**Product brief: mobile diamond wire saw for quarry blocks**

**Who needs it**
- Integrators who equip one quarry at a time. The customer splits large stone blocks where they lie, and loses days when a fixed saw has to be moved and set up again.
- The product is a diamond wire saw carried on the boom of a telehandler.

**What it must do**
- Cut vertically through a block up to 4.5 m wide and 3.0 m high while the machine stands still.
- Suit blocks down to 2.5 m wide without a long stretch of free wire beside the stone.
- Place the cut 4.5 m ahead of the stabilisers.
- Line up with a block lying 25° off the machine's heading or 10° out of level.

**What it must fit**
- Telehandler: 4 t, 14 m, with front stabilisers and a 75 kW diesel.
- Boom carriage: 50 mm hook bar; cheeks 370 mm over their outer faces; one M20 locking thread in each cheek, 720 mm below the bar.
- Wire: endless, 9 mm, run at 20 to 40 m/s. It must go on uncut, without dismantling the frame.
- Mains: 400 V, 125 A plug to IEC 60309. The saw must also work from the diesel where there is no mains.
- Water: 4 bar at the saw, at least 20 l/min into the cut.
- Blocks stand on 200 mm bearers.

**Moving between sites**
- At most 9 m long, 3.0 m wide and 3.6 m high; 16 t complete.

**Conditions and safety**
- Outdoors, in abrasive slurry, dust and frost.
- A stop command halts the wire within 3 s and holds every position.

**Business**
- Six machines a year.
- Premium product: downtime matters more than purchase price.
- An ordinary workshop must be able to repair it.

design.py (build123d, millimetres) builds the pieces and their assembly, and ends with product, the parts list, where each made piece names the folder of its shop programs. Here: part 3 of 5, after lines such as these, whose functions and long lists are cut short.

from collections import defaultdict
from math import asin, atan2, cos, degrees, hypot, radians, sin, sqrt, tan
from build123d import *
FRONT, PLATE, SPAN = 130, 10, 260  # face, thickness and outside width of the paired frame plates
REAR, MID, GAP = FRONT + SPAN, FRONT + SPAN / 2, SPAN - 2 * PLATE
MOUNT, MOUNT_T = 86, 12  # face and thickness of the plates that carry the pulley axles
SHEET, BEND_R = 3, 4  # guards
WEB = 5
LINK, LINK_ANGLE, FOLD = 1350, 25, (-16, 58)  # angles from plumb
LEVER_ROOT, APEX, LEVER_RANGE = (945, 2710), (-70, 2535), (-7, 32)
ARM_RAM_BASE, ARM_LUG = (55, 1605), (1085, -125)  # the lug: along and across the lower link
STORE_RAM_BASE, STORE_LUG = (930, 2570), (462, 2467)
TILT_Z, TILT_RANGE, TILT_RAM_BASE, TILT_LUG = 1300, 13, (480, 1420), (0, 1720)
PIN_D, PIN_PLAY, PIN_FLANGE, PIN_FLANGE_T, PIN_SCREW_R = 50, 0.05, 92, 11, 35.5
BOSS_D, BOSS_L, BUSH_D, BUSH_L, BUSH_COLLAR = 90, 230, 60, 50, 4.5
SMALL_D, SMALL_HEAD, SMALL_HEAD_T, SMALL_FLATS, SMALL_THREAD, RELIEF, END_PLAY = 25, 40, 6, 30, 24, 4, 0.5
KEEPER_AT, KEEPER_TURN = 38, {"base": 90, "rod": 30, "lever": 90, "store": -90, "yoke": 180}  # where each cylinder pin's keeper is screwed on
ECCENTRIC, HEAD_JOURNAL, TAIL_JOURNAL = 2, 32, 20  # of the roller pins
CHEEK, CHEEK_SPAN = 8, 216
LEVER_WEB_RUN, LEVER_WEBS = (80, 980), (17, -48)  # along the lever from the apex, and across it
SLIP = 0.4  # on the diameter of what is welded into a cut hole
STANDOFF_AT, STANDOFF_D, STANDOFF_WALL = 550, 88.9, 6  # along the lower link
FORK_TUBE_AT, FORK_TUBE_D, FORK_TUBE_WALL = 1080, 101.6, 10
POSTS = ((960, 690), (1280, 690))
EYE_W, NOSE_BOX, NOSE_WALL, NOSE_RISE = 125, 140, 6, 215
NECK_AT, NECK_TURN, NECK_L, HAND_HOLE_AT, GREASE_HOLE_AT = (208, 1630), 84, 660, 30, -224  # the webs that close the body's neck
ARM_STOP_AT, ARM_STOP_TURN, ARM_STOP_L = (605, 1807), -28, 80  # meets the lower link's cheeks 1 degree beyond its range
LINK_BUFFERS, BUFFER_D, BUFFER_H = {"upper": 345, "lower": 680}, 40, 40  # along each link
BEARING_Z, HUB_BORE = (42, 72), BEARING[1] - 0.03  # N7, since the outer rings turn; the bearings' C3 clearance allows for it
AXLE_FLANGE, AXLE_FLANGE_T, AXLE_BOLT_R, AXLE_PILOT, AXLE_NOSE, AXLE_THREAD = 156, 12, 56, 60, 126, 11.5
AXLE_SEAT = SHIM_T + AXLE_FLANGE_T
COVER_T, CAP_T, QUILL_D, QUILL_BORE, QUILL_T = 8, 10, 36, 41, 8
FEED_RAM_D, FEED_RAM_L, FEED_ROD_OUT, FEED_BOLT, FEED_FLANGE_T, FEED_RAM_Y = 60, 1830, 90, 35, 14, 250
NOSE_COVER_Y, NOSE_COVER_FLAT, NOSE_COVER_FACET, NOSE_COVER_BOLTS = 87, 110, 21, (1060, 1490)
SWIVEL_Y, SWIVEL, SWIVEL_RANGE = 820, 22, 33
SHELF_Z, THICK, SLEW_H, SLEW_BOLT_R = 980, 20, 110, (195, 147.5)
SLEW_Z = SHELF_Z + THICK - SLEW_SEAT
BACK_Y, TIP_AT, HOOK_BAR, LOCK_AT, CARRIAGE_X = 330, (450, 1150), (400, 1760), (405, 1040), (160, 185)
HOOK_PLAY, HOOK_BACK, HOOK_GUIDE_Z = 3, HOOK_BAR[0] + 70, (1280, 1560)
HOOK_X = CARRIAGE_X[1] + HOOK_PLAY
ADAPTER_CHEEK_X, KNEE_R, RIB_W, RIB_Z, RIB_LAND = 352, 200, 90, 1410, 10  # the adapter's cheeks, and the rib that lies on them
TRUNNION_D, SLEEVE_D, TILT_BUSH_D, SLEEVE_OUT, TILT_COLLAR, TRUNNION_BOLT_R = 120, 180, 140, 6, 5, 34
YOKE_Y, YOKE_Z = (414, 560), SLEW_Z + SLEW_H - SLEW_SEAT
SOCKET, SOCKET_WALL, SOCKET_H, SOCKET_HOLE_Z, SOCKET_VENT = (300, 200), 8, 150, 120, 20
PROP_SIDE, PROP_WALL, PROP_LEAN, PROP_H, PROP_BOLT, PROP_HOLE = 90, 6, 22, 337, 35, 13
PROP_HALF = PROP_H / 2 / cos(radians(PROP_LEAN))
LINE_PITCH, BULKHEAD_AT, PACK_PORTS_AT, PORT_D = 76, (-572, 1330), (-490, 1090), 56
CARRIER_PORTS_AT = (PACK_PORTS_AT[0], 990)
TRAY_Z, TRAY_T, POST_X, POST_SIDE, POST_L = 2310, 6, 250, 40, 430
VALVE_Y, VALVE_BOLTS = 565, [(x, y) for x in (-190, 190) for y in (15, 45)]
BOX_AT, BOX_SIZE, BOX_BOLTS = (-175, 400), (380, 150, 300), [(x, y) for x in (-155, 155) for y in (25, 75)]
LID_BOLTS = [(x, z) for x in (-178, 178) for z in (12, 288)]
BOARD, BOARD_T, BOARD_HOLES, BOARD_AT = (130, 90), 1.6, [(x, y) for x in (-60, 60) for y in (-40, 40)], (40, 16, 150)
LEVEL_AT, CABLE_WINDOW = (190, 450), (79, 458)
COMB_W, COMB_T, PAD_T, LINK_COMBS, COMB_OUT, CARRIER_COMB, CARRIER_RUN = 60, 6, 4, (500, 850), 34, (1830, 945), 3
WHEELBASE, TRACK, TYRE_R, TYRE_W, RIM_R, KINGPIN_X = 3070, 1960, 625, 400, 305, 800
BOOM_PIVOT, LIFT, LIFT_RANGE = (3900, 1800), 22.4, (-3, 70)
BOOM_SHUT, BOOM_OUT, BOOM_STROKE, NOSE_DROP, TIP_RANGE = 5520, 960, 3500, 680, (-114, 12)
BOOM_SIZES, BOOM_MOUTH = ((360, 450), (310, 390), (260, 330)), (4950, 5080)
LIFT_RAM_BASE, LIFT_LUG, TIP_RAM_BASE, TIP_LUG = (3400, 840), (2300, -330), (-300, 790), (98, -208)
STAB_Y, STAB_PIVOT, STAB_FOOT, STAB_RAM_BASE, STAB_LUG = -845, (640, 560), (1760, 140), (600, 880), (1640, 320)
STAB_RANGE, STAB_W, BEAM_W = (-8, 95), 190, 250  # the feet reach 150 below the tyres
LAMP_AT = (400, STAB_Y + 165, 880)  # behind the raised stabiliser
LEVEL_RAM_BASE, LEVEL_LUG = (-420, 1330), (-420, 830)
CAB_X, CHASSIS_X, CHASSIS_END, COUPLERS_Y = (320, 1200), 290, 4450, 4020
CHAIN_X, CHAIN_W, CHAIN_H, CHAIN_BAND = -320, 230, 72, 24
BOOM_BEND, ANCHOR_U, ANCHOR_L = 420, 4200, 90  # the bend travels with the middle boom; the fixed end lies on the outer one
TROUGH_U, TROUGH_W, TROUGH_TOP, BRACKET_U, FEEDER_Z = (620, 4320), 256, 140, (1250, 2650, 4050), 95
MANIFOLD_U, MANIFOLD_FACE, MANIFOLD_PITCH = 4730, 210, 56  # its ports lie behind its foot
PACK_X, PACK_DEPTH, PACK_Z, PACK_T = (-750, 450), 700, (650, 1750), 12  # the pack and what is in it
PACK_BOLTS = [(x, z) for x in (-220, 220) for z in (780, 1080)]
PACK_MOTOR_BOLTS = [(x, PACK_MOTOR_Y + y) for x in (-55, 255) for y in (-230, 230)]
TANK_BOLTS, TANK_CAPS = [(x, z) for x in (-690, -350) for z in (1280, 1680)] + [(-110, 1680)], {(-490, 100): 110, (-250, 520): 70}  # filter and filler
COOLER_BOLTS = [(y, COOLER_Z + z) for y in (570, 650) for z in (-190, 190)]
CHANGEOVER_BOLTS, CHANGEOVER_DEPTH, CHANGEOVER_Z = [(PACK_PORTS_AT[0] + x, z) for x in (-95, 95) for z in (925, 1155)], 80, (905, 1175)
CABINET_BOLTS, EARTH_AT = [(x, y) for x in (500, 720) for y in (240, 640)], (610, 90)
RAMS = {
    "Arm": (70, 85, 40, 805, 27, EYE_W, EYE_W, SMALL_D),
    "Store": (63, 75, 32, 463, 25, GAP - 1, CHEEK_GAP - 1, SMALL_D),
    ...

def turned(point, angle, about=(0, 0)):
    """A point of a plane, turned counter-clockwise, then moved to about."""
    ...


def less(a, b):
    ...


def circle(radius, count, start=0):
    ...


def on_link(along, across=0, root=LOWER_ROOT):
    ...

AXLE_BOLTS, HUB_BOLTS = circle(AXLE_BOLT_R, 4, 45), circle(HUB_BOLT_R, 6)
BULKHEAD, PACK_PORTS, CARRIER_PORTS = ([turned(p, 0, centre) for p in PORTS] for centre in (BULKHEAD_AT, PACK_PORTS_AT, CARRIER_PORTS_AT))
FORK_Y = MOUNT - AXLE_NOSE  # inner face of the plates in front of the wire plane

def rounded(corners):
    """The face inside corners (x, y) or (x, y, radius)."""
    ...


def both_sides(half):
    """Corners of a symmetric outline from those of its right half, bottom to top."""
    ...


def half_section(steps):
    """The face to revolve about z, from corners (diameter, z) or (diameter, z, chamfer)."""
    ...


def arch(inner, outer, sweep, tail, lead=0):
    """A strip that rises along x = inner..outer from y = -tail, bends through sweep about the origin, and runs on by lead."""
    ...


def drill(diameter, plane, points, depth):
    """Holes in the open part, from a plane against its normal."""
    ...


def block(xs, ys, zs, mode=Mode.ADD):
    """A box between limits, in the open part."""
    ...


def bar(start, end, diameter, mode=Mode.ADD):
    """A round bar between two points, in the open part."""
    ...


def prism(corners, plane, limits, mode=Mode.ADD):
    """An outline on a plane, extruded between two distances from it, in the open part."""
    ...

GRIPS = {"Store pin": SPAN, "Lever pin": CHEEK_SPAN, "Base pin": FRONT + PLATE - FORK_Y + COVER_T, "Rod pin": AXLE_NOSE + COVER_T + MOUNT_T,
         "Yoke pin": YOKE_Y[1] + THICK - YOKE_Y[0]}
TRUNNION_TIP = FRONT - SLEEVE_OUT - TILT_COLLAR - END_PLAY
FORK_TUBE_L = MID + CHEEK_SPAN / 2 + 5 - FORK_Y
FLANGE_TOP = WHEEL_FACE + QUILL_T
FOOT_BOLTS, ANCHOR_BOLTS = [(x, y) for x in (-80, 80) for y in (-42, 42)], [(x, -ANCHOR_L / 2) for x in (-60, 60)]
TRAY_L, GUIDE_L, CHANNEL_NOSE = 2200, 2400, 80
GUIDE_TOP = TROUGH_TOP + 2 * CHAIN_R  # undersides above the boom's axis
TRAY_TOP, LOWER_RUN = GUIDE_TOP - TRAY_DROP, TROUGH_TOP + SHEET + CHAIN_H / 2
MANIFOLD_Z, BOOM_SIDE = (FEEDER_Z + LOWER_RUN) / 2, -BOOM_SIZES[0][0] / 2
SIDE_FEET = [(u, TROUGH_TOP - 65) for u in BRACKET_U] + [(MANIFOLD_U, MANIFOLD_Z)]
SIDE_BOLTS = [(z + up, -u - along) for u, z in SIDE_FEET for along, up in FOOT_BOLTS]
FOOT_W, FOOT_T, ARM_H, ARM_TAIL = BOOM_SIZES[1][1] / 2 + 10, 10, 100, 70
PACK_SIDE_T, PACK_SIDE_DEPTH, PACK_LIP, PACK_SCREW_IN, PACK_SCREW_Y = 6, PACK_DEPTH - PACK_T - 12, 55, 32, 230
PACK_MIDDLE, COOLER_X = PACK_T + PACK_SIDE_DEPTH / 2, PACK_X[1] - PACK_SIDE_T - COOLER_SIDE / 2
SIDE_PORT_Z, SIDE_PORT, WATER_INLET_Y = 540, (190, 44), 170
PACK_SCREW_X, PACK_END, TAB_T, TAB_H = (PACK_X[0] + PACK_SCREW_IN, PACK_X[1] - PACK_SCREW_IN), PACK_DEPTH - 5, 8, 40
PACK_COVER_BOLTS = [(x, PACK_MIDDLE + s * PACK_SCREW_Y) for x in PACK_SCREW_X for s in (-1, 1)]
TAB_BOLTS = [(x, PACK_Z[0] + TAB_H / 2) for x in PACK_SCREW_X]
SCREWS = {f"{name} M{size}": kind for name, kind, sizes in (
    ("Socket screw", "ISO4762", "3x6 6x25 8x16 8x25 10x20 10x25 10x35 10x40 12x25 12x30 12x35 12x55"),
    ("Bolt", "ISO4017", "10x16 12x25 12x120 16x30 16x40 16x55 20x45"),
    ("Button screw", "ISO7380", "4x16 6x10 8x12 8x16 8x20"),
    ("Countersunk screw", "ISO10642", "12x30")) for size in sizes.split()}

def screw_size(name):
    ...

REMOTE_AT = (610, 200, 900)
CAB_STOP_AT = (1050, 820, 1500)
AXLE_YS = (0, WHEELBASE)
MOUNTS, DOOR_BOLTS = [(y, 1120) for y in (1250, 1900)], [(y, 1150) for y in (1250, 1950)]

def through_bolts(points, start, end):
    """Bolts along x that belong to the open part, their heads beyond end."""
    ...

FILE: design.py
def make_chassis():
    (pivot_y, pivot_z), beam = BOOM_PIVOT, (STAB_Y - BEAM_W / 2, STAB_Y + BEAM_W / 2)
    with BuildPart() as chassis:
        prism([(-740, 520), (-400, 420), (CHASSIS_END, 420, 150), (CHASSIS_END, 1350, 60), (4100, 1960, 120), (3700, 1960, 120), (3000, 1300, 200),
            (300, 1300, 100), (-740, 860)], Plane.YZ, (-CHASSIS_X, CHASSIS_X))
        prism([(500, 700), (4300, 700), (4300, 2100), (500, 2100)], Plane.YZ, (-240, 240), Mode.SUBTRACT)
        prism([(4200, 1300), (4500, 1300), (4500, 2100), (4200, 2100)], Plane.YZ, (-240, 240), Mode.SUBTRACT)
        prism(both_sides([(690, 500, 40), (690, 880, 40)]), Plane.XZ, (-beam[1], -beam[0]))  # stabiliser beam
        for s in (1, -1):
            x, z = STAB_RAM_BASE
            bar((s * x, beam[0], z), (s * x, beam[1], z), 130)
            block((s * 480, s * 700), (STAB_Y - STAB_W / 2 - 0.5, STAB_Y + STAB_W / 2 + 0.5), (490, 950), Mode.SUBTRACT)
            x, y, z = LAMP_AT
            block((s * x - 40, s * x + 40), (beam[1], y + 40), (z - 40, z))
            for x, z in (STAB_PIVOT, STAB_RAM_BASE):
                bar((s * x, beam[0] - 5, z), (s * x, beam[1] + 5, z), RAMS["Stabiliser"][7])
        (x, z), *_ = CARRIER_PORTS
        block((x - 35, -CHASSIS_X), (COUPLERS_Y - 50, COUPLERS_Y), (z - 35, z + 35))  # rear oil couplers, battery and control sockets
        for y in AXLE_YS:
            block((-300, 300), (y - 150.5, y + 150.5), (400, 810), Mode.SUBTRACT)
            bar((0, y - 160, TYRE_R), (0, y + 160, TYRE_R), 70)
        bar((-310, pivot_y, pivot_z), (310, pivot_y, pivot_z), 90)
        bar((-300, *LIFT_RAM_BASE), (300, *LIFT_RAM_BASE), RAMS["Lift"][7])
        x, z = LEVEL_RAM_BASE
        for s in (1, -1):
            block((s * 101, s * 241), (LIFT_RAM_BASE[0] - 90, LIFT_RAM_BASE[0] + 90), (690, 920))
            prism([(-280, 1150), (x - 45, z - 45, 20), (x - 45, z + 45, 20), (-280, z + 45)], Plane.XZ, (s * 61, s * 85))
        bar((x, -85, z), (x, 85, z), RAMS["Level"][7])
        prism([(CHASSIS_X, 760), (1160, 760, 70), (1160, 2310, 70), (CHASSIS_X, 2310)], Plane.XY, (470, 925))  # fuel tank
        for z in (510, 730):
            block((1000, 1170), (880, 1450), (z, z + 170), Mode.SUBTRACT)  # steps
        drill(20, Plane.YZ.offset(CHASSIS_X), MOUNTS, 2 * CHASSIS_X)
        drill(20, Plane.ZX.offset(CHASSIS_END), [(z, x) for x, z in PACK_BOLTS], 45)
    return chassis.part


def make_vehicle_axle():
    """About its middle; the kingpins stand at its ends."""
    with BuildPart() as axle:
        bar((-KINGPIN_X + 150, 0, 0), (KINGPIN_X - 150, 0, 0), 190)
        bar((0, -150, 0), (0, 150, 0), 300)
        for s in (1, -1):
            block((s * (KINGPIN_X - 160), s * KINGPIN_X), (-45, 45), (-80, 80))
            bar((s * KINGPIN_X, 0, -80), (s * KINGPIN_X, 0, 80), 110)
            bar((s * KINGPIN_X, 0, -140), (s * KINGPIN_X, 0, 140), 50)
            x, z = LEVEL_LUG[0], LEVEL_LUG[1] - TYRE_R
            block((x - 40, x + 40), (s * 51, s * 75), (50, z + 40))
        bar((x, -75, z), (x, 75, z), RAMS["Level"][7])
        bar((0, -150, 0), (0, 150, 0), 70.2, Mode.SUBTRACT)
    return axle.part


HUB_X = TRACK / 2 - KINGPIN_X


def make_knuckle():
    """About the kingpin, its spindle along +x."""
    with BuildPart() as knuckle:
        for s in (1, -1):
            block((-45, 90), (-55, 55), (s * 80.2, s * 135))
        bar((80, 0, 0), (HUB_X + 19.8, 0, 0), 280)
        bar((80, 0, 0), (HUB_X + 90, 0, 0), 160)
        bar((HUB_X + 60.2, 0, 0), (HUB_X + 150, 0, 0), 230)  # planetary hub
        extrude(Plane.YZ.offset(-25) * arch(TYRE_R + 45, TYRE_R + 60, 100, 1, 1).rotate(Axis.Z, 40), amount=TYRE_W + 10, dir=(1, 0, 0))  # mudguard
        block((-45, -25), (-30, 30), (135, TYRE_R + 60))
        bar((0, 0, -140), (0, 0, 140), 50.2, Mode.SUBTRACT)
    return knuckle.part


def make_rim():
    """About the wheel's middle, z outward."""
    with BuildPart() as rim:
        r, w = 2 * RIM_R, TYRE_W / 2 - 30
        revolve(half_section([(160.2, 20), (380, 20), (r - 30, 90), (r - 30, -w), (r, -w), (r, w), (r - 30, w), (r - 40, 110), (380, 60),
            (160.2, 60)]), Axis.Z)
        for x, y in circle(150, 8):
            bar((x, y, 60), (x, y, 82), 32)
    return rim.part


def make_tyre():
    half, tread = TYRE_W / 2, TYRE_R - 35
    with BuildPart() as tyre:
        revolve(Plane.XZ * rounded([(RIM_R, 30 - half), (440, -half, 150), (tread, 12 - half, 60), (tread, half - 12, 60), (440, half, 150),
            (RIM_R, half - 30)]), Axis.Z)
        lugs = []
        for s in (1, -1):  # chevron bars
            lug = Solid.extrude(Plane.YZ.offset(tread - 60) * rounded([(-70, 0), (-20, 0), (70, s * (half - 8)), (20, s * (half - 8))]),
                (110, 0, 0)) & Solid.make_cylinder(TYRE_R, TYRE_W, Plane.XY.offset(-half))
            lugs += [Rot(0, 0, 20 * k + 5 * s + 5) * Pos(0, 0, s * 4) * lug for k in range(18)]
        add(lugs)
    return tyre.part


BEACON_AT = (900, 1950, 2450)
CAB = [(1080, 930, 40), (2080, 930, 40), (2330, 1330, 200), (2640, 1480, 60), (2620, 1900, 600), (2330, 2450, 330), (1000, 2450, 480),
    (640, 1800, 900), (540, 1400, 40), (830, 1280, 200)]
CAB_INSIDE = [(1095, 960, 20), (2065, 960, 20), (2312, 1354, 200), (2609, 1498, 40), (2590, 1892, 570), (2312, 2420, 300), (1018, 2420, 450),
    (668, 1789, 870), (576, 1417, 20), (852, 1302, 200)]
CAB_WINDOWS = [[(770, 1730, 30), (1790, 1730, 30), (1790, 2360, 30), (1090, 2360, 300)],
    [(1900, 1760, 30), (2520, 1760, 30), (2270, 2360, 220), (1900, 2360, 30)]]


def make_cab():
    x0, x1 = CAB_X
    with BuildPart() as cab:
        prism(CAB, Plane.YZ, CAB_X)
        fillet(cab.faces().filter_by(Axis.X).edges(), 25)
        prism(CAB_INSIDE, Plane.YZ, (x0 + 30, x1 - 30), Mode.SUBTRACT)
        for window in CAB_WINDOWS:
            prism(window, Plane.YZ, (x0 - 1, x1 + 1), Mode.SUBTRACT)
        screen = [(x0 + 65, 1560, 50), (x1 - 65, 1560, 50), (x1 - 65, 2500), (x0 + 65, 2500)]
        prism(screen, Plane.XZ, (-1480, -400), Mode.SUBTRACT)
        prism([(x0 + 90, 1780, 40), (x1 - 90, 1780, 40), (x1 - 90, 2300, 40), (x0 + 90, 2300, 40)], Plane.XZ, (-2700, -2200), Mode.SUBTRACT)
        block((CHASSIS_X, x0 + 10), (1150, 2000), (980, 1250))
        through_bolts(MOUNTS, CHASSIS_X, 240)
        drill(20, Plane.YZ.offset(x1), DOOR_BOLTS, 30)
        drill(10, Plane.XY.offset(BEACON_AT[2]), [BEACON_AT[:2]], 20)
        block((x0 + 30, x1 - 30), (680, 900), (1380, 1500))  # dashboard
        drill(22, Plane.XY.offset(CAB_STOP_AT[2]), [CAB_STOP_AT[:2]], 26)
        bar((560, 545, 1525), (560, 590, 1525), 36)
        bar((560, 553, 1525), (960, 712, 2000), 16)  # screen wiper
        block((520, 1000), (1500, 2000), (950, 1330))  # seat
        prism([(1900, 1330), (2040, 1330), (2150, 2020, 40), (2040, 2030, 40)], Plane.YZ, (530, 990))
        bar((760, 860, 1450), (760, 1080, 1720), 60)
        with Locations(Plane((760, 1080, 1720), z_dir=(0, 220, 270))):
            Torus(170, 16)
            Box(340, 40, 20)
    return cab.part


def make_cab_glazing():
    with BuildPart() as glass:
        prism(CAB_INSIDE, Plane.YZ, (CAB_X[0] + 30, CAB_X[1] - 30))
        prism([(1100, 966, 20), (2060, 966, 20), (2308, 1360, 200), (2602, 1503, 40), (2583, 1890, 563), (2308, 2413, 293), (1022, 2413, 443),
            (675, 1786, 863), (584, 1421, 20), (857, 1308, 200)],
              Plane.YZ, (CAB_X[0] + 36, CAB_X[1] - 36), Mode.SUBTRACT)
        split(bisect_by=Plane.XY.offset(1530))
    return glass.part


def make_cab_door():
    with BuildPart() as door:
        prism([(1110, 965, 30), (2055, 965, 30), (2300, 1365, 200), (2560, 1530, 40), (2580, 1880, 500), (2300, 2410, 290), (1030, 2410, 430),
            (690, 1790, 800), (620, 1440, 30), (870, 1315, 200)], Plane.YZ, (CAB_X[1], CAB_X[1] + 14))
        for window in CAB_WINDOWS:
            prism(window, Plane.YZ, (CAB_X[1], CAB_X[1] + 14), Mode.SUBTRACT)
        block((CAB_X[1] + 8, CAB_X[1] + 14), (1838, 1850), (960, 2420), Mode.SUBTRACT)
        block((CAB_X[1] + 14, CAB_X[1] + 40), (820, 960), (1530, 1610))  # handle
        through_bolts(DOOR_BOLTS, CAB_X[1], CAB_X[1] - 30)
    return door.part


def make_engine_hood():
    with BuildPart() as hood:
        prism([(800, 480, 60), (2280, 480, 60), (2380, 1650, 250), (1300, 1620, 600), (720, 1330, 200)], Plane.YZ, (-1170, -330))
        fillet(hood.faces().sort_by(Axis.X)[0].edges(), 55)
        block((-340, -CHASSIS_X), (900, 2200), (520, 1250))
        through_bolts(MOUNTS, -CHASSIS_X, -240)
        for k in range(6):
            block((-1175, -1160), (1300, 2100), (900 + 80 * k, 940 + 80 * k), Mode.SUBTRACT)
        bar((-600, 2150, 1600), (-600, 2150, 1800), 200)  # air intake
    return hood.part


def make_head_lamp():
    """On a stalk from the stabiliser beam; about the stalk's foot, leaning to +x."""
    with BuildPart() as lamp:
        block((-40, 40), (-40, 40), (0, 40))
        bar((0, 0, 25), (330, 0, 470), 30)
        prism([(230, 450, 35), (470, 450, 35), (470, 600, 35), (230, 600, 35)], Plane.XZ, (-55, 55))
    return lamp.part


def make_lamp_lens():
    with BuildPart() as lens:
        prism([(255, 470, 25), (445, 470, 25), (445, 580, 25), (255, 580, 25)], Plane.XZ, (55, 62))
    return lens.part


def make_right_mirror():
    with BuildPart() as mirror_arm:
        block((-CHASSIS_X - 40, -CHASSIS_X), (-330, -230), (900, 1000))
        bar((-CHASSIS_X - 30, -280, 960), (-600, -280, 1450), 30)
        bar((-590, -280, 1440), (-1090, -280, 1720), 30)
        bar((-1080, -280, 1700), (-1080, -280, 2200), 30)
        for z0, z1 in ((1800, 1980), (2060, 2330)):
            prism([(-1165, z0, 30), (-995, z0, 30), (-995, z1, 30), (-1165, z1, 30)], Plane.XZ, (250, 310))
    return mirror_arm.part


def make_left_mirror():
    with BuildPart() as mirror_arm:
        block((1060, 1160), (1500, 1600), (2450, 2500))
        bar((1120, 1560, 2480), (1400, 900, 2440), 24)
        bar((1395, 910, 2450), (1395, 910, 2250), 24)
        prism([(1320, 2110, 30), (1470, 2110, 30), (1470, 2370, 30), (1320, 2370, 30)], Plane.XZ, (-940, -880))
    return mirror_arm.part


def make_rear_lamp():
    with BuildPart() as lamp:
        block((0, 780), (-20, 20), (0, 40))
        block((640, 860), (-50, 50), (40, 220))
    return lamp.part


def make_beacon():
    with BuildPart() as beacon:
        revolve(half_section([(0, -15), (10, -15), (10, 0), (110, 0), (100, 110, 25), (0, 110)]), Axis.Z)
    return beacon.part


def make_stabiliser():
    """About its pivot: x outward, y up."""
    foot, lug = less(STAB_FOOT, STAB_PIVOT), less(STAB_LUG, STAB_PIVOT)
    ground = -STAB_PIVOT[1]
    with BuildPart() as leg:
        prism([(-75, -45, 40), (250, -190, 100), (foot[0], foot[1] - 60, 30), (foot[0] + 70, foot[1] + 30, 30), (lug[0] + 45, lug[1] + 70, 40),
            (lug[0] - 150, lug[1] + 20, 100), (-35, 75, 40)], Plane.XY, (-STAB_W / 2, STAB_W / 2))
        prism([(70, -60), (260, -150), (foot[0] - 60, foot[1] + 10), (foot[0] - 60, 200), (70, 200)], Plane.XY, (-78, 78), Mode.SUBTRACT)
        bar((*lug, -STAB_W / 2), (*lug, STAB_W / 2), RAMS["Stabiliser"][7])
        prism([(foot[0] - 170, ground), (foot[0] + 190, ground), (foot[0] + 190, ground + 25), (foot[0] + 60, foot[1] + 70, 30),
            (foot[0] - 60, foot[1] + 40, 30), (foot[0] - 170, ground + 25)], Plane.XY, (-150, 150))
        bar((0, 0, -STAB_W / 2), (0, 0, STAB_W / 2), RAMS["Stabiliser"][7] + 0.2, Mode.SUBTRACT)
    return leg.part


def boom_box(size, start, end, grow=0, mode=Mode.ADD):
    """A length of boom in the open part: y runs back along it, so start and end count forward from the pivot."""
    w, h = size[0] / 2 + grow, size[1] / 2 + grow
    prism([(w, h, 20), (-w, h, 20), (-w, -h, 20), (w, -h, 20)], Plane.XZ, (start, end), mode)


def make_outer_boom():
    size, mouth, (u, w) = BOOM_SIZES[0], BOOM_MOUTH[0], LIFT_LUG
    with BuildPart() as boom:
        boom_box(size, -200, mouth)
        boom_box(size, mouth - 120, mouth, 12)
        boom_box(size, 150, mouth - 150, -12, Mode.SUBTRACT)
        boom_box(BOOM_SIZES[1], 150, mouth, 0.2, Mode.SUBTRACT)  # wear pads
        bar((-239.5, 0, 0), (239.5, 0, 0), 200)
        bar((-240, 0, 0), (240, 0, 0), 90.2, Mode.SUBTRACT)
        bar((0, -150, 0), (0, -120, 0), 80, Mode.SUBTRACT)  # takes the telescope rod's head
        block((-55, 55), (-120, -90), (-55, 55), Mode.SUBTRACT)
        for s in (1, -1):
            prism([(-u - 300, -220), (-u - 60, w - 70, 50), (-u + 60, w - 70, 50), (-u + 300, -220)], Plane.YZ, (s * 101, s * 131))
        bar((-131, -u, w), (131, -u, w), RAMS["Lift"][7])
        for s in (1, -1):
            bar((s * 80.5, -u, w), (s * 110, -u, w), 110)
        drill(10, Plane.ZY.offset(-BOOM_SIDE), SIDE_BOLTS, 16)
        prism([(-4700, 330, 20), (-4340, 330, 20), (-4480, -60, 20), (-4560, -60, 20)], Plane.YZ, (-BOOM_SIDE, 12 - BOOM_SIDE))
        bar((-BOOM_SIDE, -4520, 230), (90 - BOOM_SIDE, -4520, 230), 170)  # the length sensor's reel on its bracket
    return boom.part


MID_FOOT_U, NOSE_FOOT_U = BOOM_MOUTH[1] - 60, BOOM_SHUT - 320

def make_middle_boom():
    size, mouth = BOOM_SIZES[1], BOOM_MOUTH[1]
    with BuildPart() as boom:
        boom_box(size, 200, mouth)
        boom_box(size, mouth - 120, mouth, 10)
        boom_box(BOOM_SIZES[0], 200, 350, -12.2)  # wear pads
        boom_box(size, 240, mouth - 150, -10, Mode.SUBTRACT)
        boom_box(BOOM_SIZES[2], 240, mouth, 0.2, Mode.SUBTRACT)
        block((-55, 55), (-240, -200), (-55, 55), Mode.SUBTRACT)
        drill(10, Plane.XY.offset(FOOT_W), [(x, y - MID_FOOT_U) for x, y in FOOT_BOLTS], 22)
    return boom.part


def make_inner_boom():
    size, neck = BOOM_SIZES[2], BOOM_SHUT - 420
    nose = [(-420, 505), (-420, NOSE_DROP + FOOT_W), (-215, NOSE_DROP + FOOT_W, 30), (-125, 560, 200), (75, 25, 60), (50, -65, 50),
        (-65, -70, 60), (-300, 300, 200)]
    with BuildPart() as boom:
        boom_box(size, 330, neck)
        boom_box(BOOM_SIZES[1], 330, 480, -10.2)  # wear pads
        boom_box(size, 330, neck - 10, -8, Mode.SUBTRACT)
        prism([(-BOOM_SHUT - u, w - NOSE_DROP, *r) for u, w, *r in nose], Plane.YZ, (1 - CARRIAGE_X[0], CARRIAGE_X[0] - 1))
        block((-110, 110), (-neck - 8, -BOOM_SHUT - 200), (-NOSE_DROP - 200, FOOT_W - 25), Mode.SUBTRACT)
        eye = (-BOOM_SHUT - TIP_RAM_BASE[0], TIP_RAM_BASE[1] - NOSE_DROP)
        bar((-120, *eye), (120, *eye), RAMS["Tip"][7])
        bar((-170, -BOOM_SHUT, -NOSE_DROP), (170, -BOOM_SHUT, -NOSE_DROP), 80.2, Mode.SUBTRACT)
        drill(10, Plane.XY.offset(FOOT_W), [(x, y - NOSE_FOOT_U) for x, y in FOOT_BOLTS], 22)
    return boom.part


def make_telescope_barrel():
    with BuildPart() as barrel:
        revolve(Rot(90, 0, 0) * half_section([(80.2, 180), (130, 180), (130, 200), (100, 200), (100, 240), (130, 240), (130, 3980), (0, 3980),
            (0, 3960), (110, 3960), (110, 300), (80.2, 300)]), Axis.Y)
        block((-55, 55), (-240, -200), (-55, 55))
        bar((0, -200, 0), (0, -240, 0), 80.2, Mode.SUBTRACT)
    return barrel.part


def make_telescope_rod():
    with BuildPart() as rod:
        revolve(Rot(90, 0, 0) * half_section([(0, 120), (80, 120), (80, 3880), (109.8, 3880), (109.8, 3950), (0, 3950)]), Axis.Y)
        block((-55, 55), (-120, -90), (-55, 55))
    return rod.part


def make_carriage():
    """In the adapter's coordinates."""
    (y, z), face, lug = TIP_AT, BACK_Y + THICK, turned(TIP_LUG, 0, TIP_AT)
    with BuildPart() as carriage:
        for s in (1, -1):
            prism([(face, 995, 10), (y + 20, 995, 40), (y + 80, z, 80), (y - 5, 1810, 30), (face + 6, 1810, 10), (face, z)], Plane.YZ,
                sorted(s * x for x in CARRIAGE_X))
            prism([(y - 62, z + 45, 40), (lug[0] - 60, lug[1] - 25, 35), (lug[0] + 25, lug[1] - 65, 35), (y + 75, z + 60, 40)], Plane.YZ,
                sorted((s * 39.5, s * 70)))
        bar((-CARRIAGE_X[1], y, z), (CARRIAGE_X[1], y, z), 80)
        bar((-70, *lug), (70, *lug), RAMS["Tip"][7])
        bar((-450, *HOOK_BAR), (450, *HOOK_BAR), 50)
        bar((-200, *LOCK_AT), (200, *LOCK_AT), 20, Mode.SUBTRACT)
    return carriage.part




def at(frame, origin, z=(0, 0, 1), x=None):
    return frame * Plane(origin, x_dir=x, z_dir=z).location


def spot(frame, *point):
    return (frame * Pos(*point)).position


def way_in(frame, *direction):
    return (spot(frame, *direction) - frame.position).normalized()


TIP_Y, TIP_Z = turned((-BOOM_SHUT - 2 * BOOM_OUT, -NOSE_DROP), -LIFT, BOOM_PIVOT)
HEAD = Pos(0, 0, TIP_Z - TIP_AT[1])
WRIST = HEAD * Pos(0, SWIVEL_Y, 0) * Rot(0, 0, -SWIVEL)
VEHICLE = WRIST * Pos(0, TIP_AT[0] - TIP_Y, TIP_AT[1] - TIP_Z)
OUTER = VEHICLE * Pos(0, *BOOM_PIVOT) * Rot(-LIFT, 0, 0)
MIDDLE, INNER = OUTER * Pos(0, -BOOM_OUT, 0), OUTER * Pos(0, -2 * BOOM_OUT, 0)
PACK = VEHICLE * Pos(0, CHASSIS_END, 0)
BOX = HEAD * Pos(*BOX_AT, TRAY_Z + TRAY_T)
UP, DOWN, AHEAD, BEHIND = Vector(0, 0, 1), Vector(0, 0, -1), Vector(0, -1, 0), Vector(0, 1, 0)
ACROSS, ASTERN = way_in(VEHICLE, 1, 0, 0), way_in(VEHICLE, 0, 1, 0)
SIDES = {1: "right", -1: "left"}
FLIP = Rot(180, 0, 0)


def upright(point, y, side=1, turn=0):
    """A plate parallel to the wire plane, its middle at depth y; on the left side it is turned over."""
    return at(HEAD, (side * point[0], y, point[1]), (0, -side, 0), (side * cos(radians(turn)), 0, sin(radians(turn))))


def forward(point, y, side=1):
    """A round part with its z toward the front."""
    return upright((side * point[0], point[1]), y)


def backward(point, y, side=1):
    return forward(point, y, side) * FLIP


def aimed(point, y, turn, side=1):
    """The same, with its x turned up from outward."""
    return forward(point, y, side) * Rot(0, 0, 90 + side * (turn - 90))


def edgewise(point, side=1, turn=0):
    """A web between the paired plates."""
    return upright(point, MID, side, turn) * Rot(90, 0, 0)


def pattern(place, points, z=0):
    return [place * Pos(x, y, z) for x, y in points]


def heading(angle, side=1):
    return Vector(side * cos(radians(angle)), 0, sin(radians(angle)))


def numbers(vector, places=9):
    return [round(v, places) for v in vector]


# ================================================================ Assembly

PLACES, BODIES = defaultdict(list), defaultdict(list)
JOINS, JOINTS, LOOPS, COUPLES, DRIVES = [], [], [], [], []


def new(piece, place, body):
    PLACES[piece].append(place)
    name = f"{piece}-{len(PLACES[piece])}"
    BODIES[body].append(name)
    return name


class Unit:
    """What is put together in one order of steps, on the machine or aside."""

    def __init__(self, name, body):
        self.name, self.body, self.steps = name, body, []

    def step(self, names, way):
        """way: the direction that they come from, or the same times the travel, or a list of such moves."""
        piece = names[0].rpartition("-")[0]
        travel = screw_size(piece)[1] + 10 if piece in SCREWS else 40 if "nut" in piece.lower() else 320
        move = {"path": [numbers(v) for v in way]} if isinstance(way, list) else {"from": numbers(way.normalized()),
            "travel": round(way.length) if way.length > 2 else travel}
        self.steps.append({"put": list(names), **move})

    def put(self, piece, places, way=None, body=None, **joins):
        """Copies that come from one way (their own +z, if none is given), each joined as named: weld=[copies]."""
        places = places if isinstance(places, list) else [places]
        names = [new(piece, place, body or self.body) for place in places]
        self.step(names, way_in(places[0], 0, 0, 1) if way is None else way)
        JOINS.extend([name, other, kind] for kind, others in joins.items() for other in others for name in names)
        return names

    def take(self, unit, way):
        self.steps.append({"group": unit.name, "steps": unit.steps})
        self.step(["@" + unit.name], way)

    def pin(self, piece, place, nut_way=None, keeper="Pin keeper"):
        """A cylinder's pin with its locknut, and its keeper along the place's x."""
        self.put(piece, place)
        self.put(keeper, place, way_in(place, 0, 0, 1) * 40)
        self.put("Button screw M8x16", place * Pos(KEEPER_AT, 0, SMALL_HEAD_T))
        self.put("Locknut M20", place * Pos(0, 0, -GRIPS[piece] - END_PLAY) * FLIP, nut_way)

    def roller(self, piece, frame, centre, axis, wall, way, plate):
        """A roller on its eccentric pin, which stands at the middle of its setting."""
        place = at(frame, centre, axis, (0, 0, 1))
        self.put(piece, place, way)
        self.put("Roller pin", place * Pos(-ECCENTRIC, 0, wall - SPAN / 2), glue=plate)
        self.put("Roller nut", place * Pos(-ECCENTRIC, 0, -SPAN / 2) * FLIP)

    def cylinder(self, kind, pair, way):
        """One of the head's cylinders, with the bushes and the grease nipple of each eye."""
        unit = Unit(pair[0].lower().replace("barrel-", "cylinder "), None)
        unit.step(pair, UP)
        for copy, width in zip(pair, RAMS[kind][5:7]):
            place, body = PLACES[copy.rpartition("-")[0]][-1], next(name for name, members in BODIES.items() if copy in members)
            for end in (place, place * FLIP):
                unit.put("Eye bush", end * Pos(0, 0, width / 2), body=body, press=[copy])
            unit.put("Grease nipple", at(place, (0, RAMS[kind][4], 0), (0, 1, 0)), body=body)
        self.take(unit, way)

    def main_pin(self, point, side=1, body=None):
        place = forward(point, FRONT, side)
        self.put("Main pin", place, body=body)
        self.put("Button screw M8x20", pattern(place, circle(PIN_SCREW_R, 2), PIN_FLANGE_T), body=body)


def joint(name, kind, on, moves, point, axis, limits=None):
    JOINTS.append({"name": name, "type": kind, "on": on, "moves": moves, "at": numbers(point), "axis": numbers(axis),
        **({"range": [round(v, 1) for v in limits]} if limits else {})})


def drive(name, by, rated, peak, speed, brake=True):
    DRIVES.append({"joint": name, "by": by, "rated": rated, "peak": peak, "speed": speed, "brake": brake})


RAM_PLACES = {}


def ram(kind, name, on, to, base, eye, axis):
    """A cylinder between two bodies; gives its barrel and rod."""
    place, length = Plane(base, x_dir=eye - base, z_dir=axis).location, (eye - base).length
    RAM_PLACES[name] = place
    joint(f"{name} barrel", "hinge", on, f"{name} barrel", base, axis)
    joint(f"{name} rod", "slide", f"{name} barrel", f"{name} rod", eye, (eye - base).normalized())
    LOOPS.append({"between": [f"{name} rod", to], "at": numbers(eye), "axis": numbers(axis)})
    return [new(f"{kind} barrel", place, f"{name} barrel"), new(f"{kind} rod", place * Pos(length, 0, 0), f"{name} rod")]


def telehandler(machine):
    parts = [new(piece, VEHICLE, "chassis") for piece in ("Chassis", "Cab", "Cab glazing", "Cab door", "Engine hood", "Right mirror", "Left mirror")]
    parts += [new("Beacon", VEHICLE * Pos(BEACON_AT), "chassis"), new("Cab stop", VEHICLE * Pos(CAB_STOP_AT), "chassis")]
    axles = [new("Vehicle axle", VEHICLE * Pos(0, y, TYRE_R), body) for y, body in zip(AXLE_YS, ("front axle", "chassis"))]
    joint("frame level", "hinge", "chassis", "front axle", spot(VEHICLE, 0, 0, TYRE_R), ASTERN, (-9, 9))
    level = ram("Level", "level ram", "chassis", "front axle", *(spot(VEHICLE, x, 0, z) for x, z in (LEVEL_RAM_BASE, LEVEL_LUG)), ASTERN)
    drive("frame level", level, 70000, 85000, 2)
    parts += axles + level
    for side, hand in SIDES.items():
        outward = VEHICLE * Rot(0, 0, 90 - 90 * side)
        for y, end, axle, on in zip(AXLE_YS, ("front", "rear"), axles, ("front axle", "chassis")):
            kingpin, steer, wheel = outward * Pos(KINGPIN_X, side * y, TYRE_R), f"{end} {hand} steering", f"{end} {hand} wheel"
            centre = at(kingpin, (HUB_X, 0, 0), (1, 0, 0), (0, side, 0))
            hub = [new("Knuckle", kingpin, steer), new("Rim", centre, wheel)]
            parts += hub + [new("Tyre", centre, wheel)]
            joint(steer, "hinge", on, steer, kingpin.position, UP, (-35, 35))
            joint(wheel, "hinge", steer, wheel, centre.position, ACROSS)
            drive(steer, [axle, hub[0]], 4000, 5000, 20, False)
            drive(wheel, hub, 13000, 15000, 640)
        leg, axis = f"{hand} stabiliser", ASTERN * -side
        pivot, base, lug = (spot(VEHICLE, side * x, STAB_Y, z) for x, z in (STAB_PIVOT, STAB_RAM_BASE, STAB_LUG))
        joint(leg, "hinge", "chassis", leg, pivot, axis, STAB_RANGE)
        cylinder = ram("Stabiliser", f"{leg} ram", "chassis", leg, base, lug, axis)
        drive(leg, cylinder, 80000, 96000, 12)
        lamp = outward * Pos(LAMP_AT[0], side * LAMP_AT[1], LAMP_AT[2])
        parts += [new("Stabiliser", Plane(pivot, x_dir=ACROSS * side, z_dir=axis).location, leg), *cylinder, new("Head lamp", lamp, "chassis"),
                  new("Lamp lens", lamp * Pos(0, (side - 1) * -58.5, 0), "chassis"),
                      new("Rear lamp", outward * Pos(CHASSIS_X, side * 3900, 1230), "chassis")]
    parts += [new("Outer boom", OUTER, "outer boom"), new("Middle boom", MIDDLE, "middle boom"), new("Inner boom", INNER, "inner boom"),
        new("Carriage", WRIST, "carriage")]
    joint("boom lift", "hinge", "chassis", "outer boom", OUTER.position, -ACROSS, [a - LIFT for a in LIFT_RANGE])
    lift = ram("Lift", "lift ram", "chassis", "outer boom", spot(VEHICLE, 0, *LIFT_RAM_BASE), spot(OUTER, 0, -LIFT_LUG[0], LIFT_LUG[1]), ACROSS)
    drive("boom lift", lift, 480000, 580000, 5)
    out, stroke = way_in(OUTER, 0, -1, 0), (-BOOM_OUT, BOOM_STROKE - BOOM_OUT)
    joint("telescope", "slide", "outer boom", "middle boom", spot(OUTER, 0, -BOOM_MOUTH[0], 0), out, stroke)
    joint("inner telescope", "slide", "middle boom", "inner boom", spot(MIDDLE, 0, -BOOM_MOUTH[1], 0), out, stroke)
    COUPLES.append({"follows": "inner telescope", "drive": "telescope", "ratio": 1, "cable": True})
    telescope = [new("Telescope rod", OUTER, "outer boom"), new("Telescope barrel", MIDDLE, "middle boom")]
    drive("telescope", telescope, 210000, 250000, 225)
    joint("tip", "hinge", "inner boom", "carriage", spot(WRIST, 0, *TIP_AT), -ACROSS, [a + LIFT for a in TIP_RANGE])
    tip = ram("Tip", "tip ram", "inner boom", "carriage", spot(INNER, 0, -BOOM_SHUT - TIP_RAM_BASE[0], TIP_RAM_BASE[1] - NOSE_DROP),
        spot(WRIST, 0, *turned(TIP_LUG, 0, TIP_AT)), ACROSS)
    drive("tip", tip, 50000, 60000, 25)
    JOINS.extend([["Cab glazing-1", "Cab-1", "glue"], ["Left mirror-1", "Cab-1", "weld"], ["Right mirror-1", "Chassis-1", "weld"]])
    for n in (1, 2):
        JOINS.extend([[f"Head lamp-{n}", "Chassis-1", "weld"], [f"Rear lamp-{n}", "Chassis-1", "weld"], [f"Lamp lens-{n}", f"Head lamp-{n}", "glue"]])
    machine.step(parts + lift + telescope + tip, UP)


def power_pack(machine):
    case = Unit("pack case", "chassis")
    floor = case.put("Pack floor", PACK * Pos(0, 0, PACK_Z[0] - PACK_T / 2))
    wall = case.put("Pack wall", at(PACK, (0, PACK_T / 2, 0), (0, -1, 0), (1, 0, 0)), UP, weld=floor)
    sides = case.put("Pack side", [PACK * Pos(x, PACK_MIDDLE, PACK_Z[0]) * Rot(0, 0, a) for x, a in zip(PACK_X, (0, 180))],
        UP, weld=floor + wall)
    case.put("Bulkhead pad", [at(PACK, (x, -PAD_T / 2, z), (0, -1, 0), (1, 0, 0)) for x, z in (PACK_PORTS_AT, CARRIER_PORTS_AT)], glue=wall)
    case.put("Cover tab", [at(PACK, (x, PACK_END - SHEET - TAB_T / 2, z), (0, 1, 0), (1, 0, 0)) for x, z in TAB_BOLTS], UP, weld=floor)
    port = at(PACK, (PACK_X[1] + PAD_T / 2, PACK_MIDDLE, PACK_Z[0] + SIDE_PORT_Z), (1, 0, 0), (0, 1, 0))
    case.put("Port pad", port, glue=sides[1:])
    inlet = at(PACK, (PACK_X[0], PACK_MIDDLE + WATER_INLET_Y, PACK_Z[0] + SIDE_PORT_Z), (-1, 0, 0))
    case.put("Water inlet", inlet)
    case.put("Nut M24", inlet * Pos(0, 0, -PACK_SIDE_T) * FLIP)
    machine.take(case, ASTERN)
    machine.put("Bolt M20x45", [at(PACK, (x, PACK_T, z), (0, 1, 0)) for x, z in PACK_BOLTS])
    deck = PACK * Pos(0, 0, PACK_Z[0])
    machine.put("Changeover valve", PACK * Pos(0, PACK_T, 0), ASTERN)
    machine.put("Bolt M12x25", [at(PACK, (x, 0, z), (0, -1, 0)) for x, z in CHANGEOVER_BOLTS])
    machine.put("Pack motor", deck, [UP * (TAB_H + 10), ASTERN * 800])
    machine.put("Bolt M16x55", pattern(deck, PACK_MOTOR_BOLTS, 22))
    machine.put("Locknut M16", [p * FLIP for p in pattern(deck, PACK_MOTOR_BOLTS, -PACK_T)])
    machine.put("Oil tank", PACK * Pos(0, PACK_T, 0), ASTERN)
    machine.put("Bolt M12x25", [at(PACK, (x, 0, z), (0, -1, 0)) for x, z in TANK_BOLTS])
    machine.put("Oil cooler", PACK, ASTERN)
    machine.put("Socket screw M10x20", [at(PACK, (PACK_X[1], y, z), (1, 0, 0)) for y, z in COOLER_BOLTS])
    machine.put("Pack cover", PACK, [UP * 60, ASTERN * 800])
    machine.put("Button screw M6x10", pattern(PACK, PACK_COVER_BOLTS, PACK_Z[1] + SHEET))
    machine.put("Button screw M6x10", [at(PACK, (x, PACK_END, z), (0, 1, 0)) for x, z in TAB_BOLTS])
    machine.put("Button screw M8x12", deck * Pos(*EARTH_AT))  # the earth strap's own screw; its lug is left off
    remote = deck * Pos(REMOTE_AT)
    stops = [new("Stop button", place, "chassis") for place in (at(deck, (762, 320, 900), (1, 0, 0)), remote * Pos(0, -85, 0))]
    machine.step([new("Switch cabinet", deck, "chassis"), new("Radio remote", remote, "chassis"), *stops], UP)
    machine.put("Bolt M12x25", [p * FLIP for p in pattern(deck, CABINET_BOLTS, -PACK_T)])


def hose_guide(machine):
    normal, aside, ahead = (way_in(OUTER, *way) for way in ((0, 0, 1), (-1, 0, 0), (0, -1, 0)))

    def lying(frame, u, w):
        return at(frame, (CHAIN_X, -u, w), (-1, 0, 0), (0, 0, -1))

    def anchor(unit, frame, u, w):
        place = frame * Pos(CHAIN_X, -u, w + SHEET)
        unit.put("Chain anchor", place)
        unit.put("Button screw M8x12", [p * FLIP for p in pattern(place, ANCHOR_BOLTS, -SHEET)])

    unit = Unit("hose trough", "outer boom")
    trough = unit.put("Hose trough", lying(OUTER, TROUGH_U[0], TROUGH_TOP), normal)
    brackets = unit.put("Trough bracket", [at(OUTER, (0, -u, 0), (0, -1, 0), (1, 0, 0)) for u in BRACKET_U], -normal, weld=trough)
    feet = [at(OUTER, (BOOM_SIDE - FOOT_T, -u, w), (-1, 0, 0), (0, 1, 0)) for u, w in SIDE_FEET]
    for bracket, foot in zip(brackets, feet):
        unit.put("Guide foot", foot * Pos(0, 0, -FOOT_T / 2), -aside, weld=[bracket])
    for bracket, u in zip(brackets, BRACKET_U):
        unit.put("Bracket pad", at(OUTER, (CHAIN_X, -u - (COMB_T + PAD_T) / 2, FEEDER_Z), (0, -1, 0), (1, 0, 0)), ahead, glue=[bracket])
    anchor(unit, OUTER, ANCHOR_U, TROUGH_TOP)
    machine.take(unit, aside)
    machine.put("Manifold", OUTER * Pos(BOOM_SIDE, -MANIFOLD_U, MANIFOLD_Z), aside, "outer boom")
    machine.put("Socket screw M10x20", [place for foot in feet for place in pattern(foot, FOOT_BOLTS)], body="outer boom")
    for frame, body, u, w, length, stand, channel in ((MIDDLE, "middle boom", MID_FOOT_U, TRAY_TOP, TRAY_L, "Tray stand", "Hose tray"),
        (INNER, "inner boom", NOSE_FOOT_U, GUIDE_TOP, GUIDE_L, "Guide stand", "Hose guide")):
        unit, seat, tail = Unit(channel.lower(), body), frame * Pos(0, -u, FOOT_W + FOOT_T), u + CHANNEL_NOSE - length
        post = unit.put(stand, seat, weld=unit.put("Guide foot", seat * Pos(0, 0, -FOOT_T / 2)))
        beam = unit.put("Guide arm", at(frame, (ARM_TAIL, -u, w - ARM_H / 2), (-1, 0, 0), (0, 1, 0)), normal, weld=post)
        unit.put(channel, lying(frame, tail, w), normal, weld=beam)
        if channel == "Hose guide":
            anchor(unit, frame, tail, w)
        machine.take(unit, normal)
        machine.put("Socket screw M10x25", pattern(seat, FOOT_BOLTS), [normal * 35, ahead * 400], body)


def wrist(machine):
    def sideways(x):
        return at(WRIST, (x, 0, 0), (1, 0, 0), (0, 1, 0))

    adapter = Unit("adapter", "carriage")
    plate = adapter.put("Adapter plate", at(WRIST, (0, BACK_Y + THICK / 2, 0), (0, -1, 0), (1, 0, 0)))
    shelf = adapter.put("Adapter shelf", WRIST * Pos(0, 0, SHELF_Z + THICK / 2), -ASTERN, weld=plate)
    cheeks = adapter.put("Adapter cheek", [sideways(s * ADAPTER_CHEEK_X) for s in SIDES], UP, weld=plate + shelf)
    adapter.put("Adapter rib", WRIST * Pos(0, 0, RIB_Z + THICK / 2), weld=plate + cheeks)
    for s in SIDES:
        hook = adapter.put("Adapter hook", sideways(s * (HOOK_X + THICK / 2)), ASTERN, weld=plate)
        adapter.put("Hook guide", [at(WRIST, (s * HOOK_X, HOOK_BACK, z), (0, 0, s), (s, 0, 0)) for z in HOOK_GUIDE_Z], ASTERN, weld=hook)
    under = WRIST * Pos(0, 0, SHELF_Z - SOCKET_H)
    socket = adapter.put("Prop socket", under, DOWN, weld=shelf)
    lid = adapter.put("Prop plate", under * Pos(0, 0, -THICK / 2), DOWN, weld=socket)
    run = PROP_H * tan(radians(PROP_LEAN))
    sole = under * Pos(0, run, -THICK - PROP_H)
    bolt = sole * Rot(PROP_LEAN, 0, 0) * Pos(0, 0, PROP_BOLT)
    adapter.put("Prop", bolt * Pos(0, 0, PROP_HALF - PROP_BOLT), DOWN, weld=lid)
    tip, aside = Unit("prop tip", "carriage"), (PROP_SIDE - PLATE - SLIP) / 2 - PROP_WALL
    foot = tip.put("Prop foot", sole * Pos(0, 0, -THICK / 2))
    tip.put("Prop tongue", [at(sole, (s * aside, 0, 0), (1, 0, 0), (0, 1, 0)) for s in SIDES], UP, weld=foot)
    adapter.take(tip, way_in(bolt, 0, 0, -1))
    adapter.put("Bolt M12x120", at(bolt, (PROP_SIDE / 2, 0, 0), (1, 0, 0)))
    adapter.put("Locknut M12", at(bolt, (-PROP_SIDE / 2, 0, 0), (-1, 0, 0)))
    adapter.put("Bolt M16x30", at(under, (SOCKET[0] / 2, 0, SOCKET_HOLE_Z), (1, 0, 0)))
    adapter.put("Bulkhead pad", at(WRIST, (BULKHEAD_AT[0], BACK_Y - PAD_T / 2, BULKHEAD_AT[1]), (0, -1, 0), (1, 0, 0)), glue=plate)
    machine.take(adapter, [UP * 65, ASTERN * -400])
    for s in SIDES:
        machine.put("Hook shim", at(WRIST, (s * CARRIAGE_X[1], *LOCK_AT), (s, 0, 0), (0, 1, 0)), ASTERN, "carriage")
        machine.put("Bolt M20x45", at(WRIST, (s * (HOOK_X + THICK), *LOCK_AT), (s, 0, 0)), body="carriage")
    axis = HEAD * Pos(0, SWIVEL_Y, 0)
    slew = [new("Slew housing", WRIST * Pos(0, 0, SLEW_Z), "carriage"), new("Slew ring", axis * Pos(0, 0, SLEW_Z), "yoke")]
    machine.step(slew, [UP * 20, ASTERN * -600])
    machine.put("Bolt M16x40", [p * FLIP for p in pattern(WRIST, circle(SLEW_BOLT_R[0], 8, 22.5), SHELF_Z)], body="carriage")
    joint("swivel", "hinge", "carriage", "yoke", spot(axis, 0, 0, YOKE_Z), UP, (-SWIVEL_RANGE - SWIVEL, SWIVEL_RANGE - SWIVEL))
    drive("swivel", slew, 20000, 25000, 6)
    yoke = Unit("yoke", "yoke")
    base = yoke.put("Yoke base", axis * Pos(0, 0, YOKE_Z + THICK / 2))
    plates = yoke.put("Yoke plate", [upright((0, 0), y + THICK / 2) for y in YOKE_Y], UP, weld=base)
    yoke.put("Trunnion", forward((0, TILT_Z), YOKE_Y[0]), weld=plates)
    yoke.put("Yoke gusset", [at(HEAD, (s * 195, YOKE_Y[1] + THICK, YOKE_Z + THICK), (1, 0, 0), (0, 1, 0)) for s in SIDES], UP, weld=base + plates[1:])
    middle = (sum(YOKE_Y) + THICK) / 2, YOKE_Z + THICK + 75
    yoke.put("Yoke web", [at(HEAD, (s * 195, *middle), (1, 0, 0), (0, 1, 0)) for s in SIDES], UP, weld=base + plates)
    machine.take(yoke, UP)
    machine.put("Bolt M16x40", pattern(axis, circle(SLEW_BOLT_R[1], 8, 22.5), YOKE_Z + THICK), body="yoke")


def central_body(machine):
    frame, centre = Unit("body frame", "body"), (0, TILT_Z)
    rear = frame.put("Body rear", upright((0, 0), REAR - PLATE / 2))
    webs = frame.put("Body saddle", upright((0, 1965), MID), weld=rear) + frame.put("Body keel", upright((0, 1010), MID), weld=rear)
    box = frame.put("Nose box", forward((0, ARM_RAM_BASE[1] + NOSE_RISE), REAR - PLATE), weld=rear)
    webs += frame.put("Body web", [edgewise(NECK_AT, side, NECK_TURN) for side in SIDES], AHEAD, weld=rear)
    webs += frame.put("Body stop", [edgewise(ARM_STOP_AT, side, ARM_STOP_TURN) for side in SIDES], AHEAD, weld=rear)
    front = frame.put("Body front", upright((0, 0), FRONT + PLATE / 2), weld=webs + box)
    sleeve = frame.put("Tilt sleeve", upright(centre, MID, 1, 30), weld=front + rear)
    frame.put("Grease nipple", at(upright(centre, MID, 1, 30), (SLEEVE_D / 2, 0, 0), (1, 0, 0)), heading(30) * 700)
    frame.put("Nose cheek", upright((0, ARM_RAM_BASE[1]), MOUNT + COVER_T / 2), weld=box)
    frame.put("Nose plate", upright((0, ARM_RAM_BASE[1]), FORK_Y - COVER_T / 2), weld=box)
    frame.put("Cover boss", [forward((0, z), FRONT) for z in NOSE_COVER_BOLTS], weld=front)
    box = frame.put("Lug box", backward((0, TILT_LUG[1] + NOSE_RISE), REAR), weld=rear)
    frame.put("Tilt cheek", upright(TILT_LUG, YOKE_Y[0] + THICK - COVER_T / 2), BEHIND, weld=box)
    frame.put("Tilt lug", upright(TILT_LUG, YOKE_Y[1] + COVER_T / 2), BEHIND, weld=box)
    posts = frame.put("Tray post", [HEAD * Pos(s * POST_X, REAR + POST_SIDE / 2, TRAY_Z - POST_L) for s in SIDES], BEHIND, weld=rear)
    frame.put("Valve tray", HEAD * Pos(0, 0, TRAY_Z + TRAY_T / 2), weld=posts)
    for place in (forward(centre, FRONT - SLEEVE_OUT), backward(centre, REAR + SLEEVE_OUT)):
        frame.put("Tilt bush", place, press=sleeve)
    machine.take(frame, AHEAD)
    machine.put("Thrust plate", forward(centre, TRUNNION_TIP - MOUNT_T / 2), body="yoke")
    machine.put("Bolt M16x40", pattern(forward(centre, TRUNNION_TIP - MOUNT_T), circle(TRUNNION_BOLT_R, 4, 45)), body="yoke")
    joint("side tilt", "hinge", "yoke", "body", forward(centre, MID).position, BEHIND, (-TILT_RANGE, TILT_RANGE))
    machine.body = "body"
    machine.put("Nose cover", HEAD * Pos(0, NOSE_COVER_Y, 0), AHEAD)
    machine.put("Button screw M8x16", [forward((0, z), NOSE_COVER_Y) for z in NOSE_COVER_BOLTS])
    y = (YOKE_Y[0] + THICK + YOKE_Y[1]) / 2
    cylinder = ram("Tilt", "tilt ram", "yoke", "body", forward(TILT_RAM_BASE, y).position, forward(TILT_LUG, y).position, BEHIND)
    machine.cylinder("Tilt", cylinder, Vector(1, 0, 0))
    drive("side tilt", cylinder, 15700, 20600, 4)
    to_hand_hole = [AHEAD * 108, DOWN * (TILT_LUG[1] - NECK_AT[1] - HAND_HOLE_AT), Vector(-900, 0, 0)]
    machine.pin("Base pin", aimed(TILT_LUG, YOKE_Y[1] + COVER_T, KEEPER_TURN["base"]) * FLIP, to_hand_hole)
    machine.body = "yoke"
    machine.pin("Yoke pin", aimed(TILT_RAM_BASE, YOKE_Y[1] + THICK, KEEPER_TURN["yoke"]) * FLIP)
    machine.body = "body"


def controls(machine):
    top = HEAD * Pos(0, 0, TRAY_Z + TRAY_T)
    machine.put("Control box", BOX)
    machine.put("Socket screw M8x16", [p * FLIP for p in pattern(BOX, BOX_BOLTS, -TRAY_T)])
    board = at(BOX, BOARD_AT, (0, 1, 0), (-1, 0, 0))
    machine.put("Controller board", board)
    machine.put("Socket screw M3x6", pattern(board, BOARD_HOLES, BOARD_T))
    machine.put("Box lid", BOX, BEHIND)
    machine.put("Socket screw M6x25", [at(BOX, (x, BOX_SIZE[1] + 12, z), (0, 1, 0)) for x, z in LID_BOLTS])
    machine.put("Valve block", HEAD * Pos(0, VALVE_Y, TRAY_Z), BEHIND)
    machine.put("Socket screw M8x16", pattern(top * Pos(0, VALVE_Y, 0), VALVE_BOLTS))
    machine.put("Inclinometer", top * Pos(*LEVEL_AT))
    machine.put("Socket screw M6x25", pattern(top * Pos(*LEVEL_AT), circle(35, 2), 19))


def bushed_bosses(unit, places, cheeks):
    """Welds the bosses into a pair of cheeks, then presses in the bushes; each grease nipple points along its place's x."""
    bosses = unit.put("Link boss", places, AHEAD, weld=cheeks)
    for boss, place in zip(bosses, places):
        for end in (place, place * FLIP):
            unit.put("Link bush", end * Pos(0, 0, BOSS_L / 2), press=[boss])
        unit.put("Grease nipple", at(place, (BOSS_D / 2, 0, 0), (1, 0, 0)))


CHEEK_YS = [MID + s * (CHEEK_SPAN - CHEEK) / 2 for s in (1, -1)]


def pulley(unit, name, place, on, driven=False):
    """Axle, hub and wheel on a mounting face."""
    unit.put("Axle shim", place, body=on)
    unit.put("Drive axle" if driven else "Idler axle", place, body=on)
    unit.put("Socket screw M12x30", pattern(place, AXLE_BOLTS, AXLE_SEAT), body=on)
    hub = Unit(f"{name} hub", name)
    shell = hub.put("Hub", place)
    hub.put("Shaft seal", place, BEHIND, press=shell)
    for z in BEARING_Z:
        rings = [new("Bearing outer", place * Pos(0, 0, z), name), new("Bearing inner", place * Pos(0, 0, z), on)]
        hub.step(rings, AHEAD)
        JOINS.append([rings[0], *shell, "press"])
        if z == BEARING_Z[0]:
            hub.put("Outer spacer", place)
            hub.put("Inner spacer", place, body=on)
    unit.take(hub, AHEAD)
    unit.put("Bearing nut", place, body=on)
    wheel, liner = unit.put("Wheel", place, body=name), new("Liner", place, name)
    unit.steps.append({"put": [liner], "in_place": "wound"})
    JOINS.append([liner, *wheel, "glue"])
    front = Unit(f"{name} front", name)
    if driven:
        front.put("Quill key", place, way_in(place, 1, 0, 0), press=front.put("Quill shaft", place))
    else:
        front.put("Nose seal", place, press=front.put("Seal cap", place))
    unit.take(front, AHEAD)
    unit.put("Socket screw M10x40", pattern(place, HUB_BOLTS, FLANGE_TOP), body=name)
    joint(name, "hinge", on, name, spot(place, 0, 0, MOUNT), AHEAD)


def round_guard(unit, place, body):
    unit.put("Round guard", place * Pos(0, 0, AXLE_NOSE + SHEET / 2), body=body)
    seat = place * Pos(0, 0, AXLE_NOSE + SHEET)
    unit.put("Hub cap", seat, body=body)
    unit.put("Countersunk screw M12x30", seat * Pos(0, 0, CAP_T), body=body)


def store_lever(machine):
    lever, slope = Unit("lever", "lever"), degrees(atan2(*less(LEVER_ROOT, APEX)[::-1]))
    rear = lever.put("Lever cheek", upright((0, 0), CHEEK_YS[0]))
    places = [edgewise(turned((sum(LEVER_WEB_RUN) / 2, across), slope, APEX), 1, slope) for across in LEVER_WEBS]
    webs = lever.put("Lever web", places, AHEAD, weld=rear)
    cheeks = rear + lever.put("Lever cheek", upright((0, 0), CHEEK_YS[1]), weld=webs)
    lever.put("Apex spigot", forward(APEX, MOUNT), weld=cheeks)
    bushed_bosses(lever, [upright(LEVER_ROOT, MID)], cheeks)
    machine.take(lever, UP)
    machine.main_pin(LEVER_ROOT)
    joint("wire store", "hinge", "body", "lever", forward(LEVER_ROOT, MID).position, BEHIND, LEVER_RANGE)
    cylinder = ram("Store", "store ram", "body", "lever", forward(STORE_RAM_BASE, MID).position, forward(STORE_LUG, MID).position, BEHIND)
    machine.cylinder("Store", cylinder, Vector(1, 0, 0))
    drive("wire store", cylinder, 6400, 8400, 10)
    machine.pin("Store pin", aimed(STORE_RAM_BASE, FRONT, KEEPER_TURN["store"]))
    machine.body = "lever"
    machine.pin("Lever pin", aimed(STORE_LUG, MID - CHEEK_SPAN / 2, KEEPER_TURN["lever"]), keeper="Rod keeper")
    machine.body = "body"


def standing(point, y, side, turn):
    """A plate that stands back from a face at depth y, square to a run that heads at turn."""
    across = heading(turn + 90, side)
    return at(HEAD, (side * point[0], y, point[1]), across.cross(BEHIND), across)


def glue_pads(unit, combs, places):
    for comb, place in zip(combs, places):
        unit.put("Comb pad", place * Pos(0, 0, (COMB_T + PAD_T) / 2), BEHIND, glue=[comb])


def link(side, kind, root, half):
    unit, turn = Unit(f"{SIDES[side]} {kind} link", f"{SIDES[side]} {kind} link"), LINK_ANGLE - 90
    cheek = f"{kind.capitalize()} cheek"
    rear = unit.put(cheek, upright(root, CHEEK_YS[0], side, turn), AHEAD)
    webs = unit.put("Link web", [edgewise(on_link(LINK / 2, s * half, root), side, turn) for s in (1, -1)], AHEAD, weld=rear)
    front = unit.put(cheek, upright(root, CHEEK_YS[1], side, turn), AHEAD, weld=webs)
    if kind == "lower":
        stand = unit.put("Standoff", forward(on_link(STANDOFF_AT), MID - CHEEK_SPAN / 2, side), weld=front)
        tube = unit.put("Fork tube", forward(on_link(FORK_TUBE_AT), FORK_Y + FORK_TUBE_L, side), weld=rear + front)
        unit.put("Fork cap", backward(on_link(FORK_TUBE_AT), FORK_Y + FORK_TUBE_L + SHEET / 2, side), weld=tube)
        frame = unit.put("Store frame", upright((0, 0), MOUNT + MOUNT_T / 2, side), AHEAD, weld=stand + tube)
        unit.put("Fork plate", upright((0, 0), FORK_Y - COVER_T / 2, side), AHEAD, weld=tube)
        unit.put("Store post", [forward(p, MOUNT, side) for p in POSTS], weld=frame)
    places = [standing(on_link(s, COMB_OUT, root), MID + CHEEK_SPAN / 2, side, turn) for s in LINK_COMBS if kind == "upper"]
    combs = unit.put("Hose comb", places, BEHIND, weld=rear) if places else []
    bushed_bosses(unit, [upright(root, MID, side, turn + 180), upright(on_link(LINK, 0, root), MID, side, turn)], rear + front)
    glue_pads(unit, combs, places)
    x, z = on_link(LINK_BUFFERS[kind], -half - WEB / 2, root)
    unit.put("Link buffer", at(HEAD, (side * x, MID, z), heading(turn - 90, side)), glue=webs[1:])
    return unit


def feed_ram(unit, kind, place, way, bolts, rod_body):
    pair = [new(f"{kind} barrel", place, unit.body), new(f"{kind} rod", place, rod_body)]
    unit.step(pair, way)
    unit.put("Socket screw M8x25", pattern(place, bolts, FEED_FLANGE_T))
    return pair
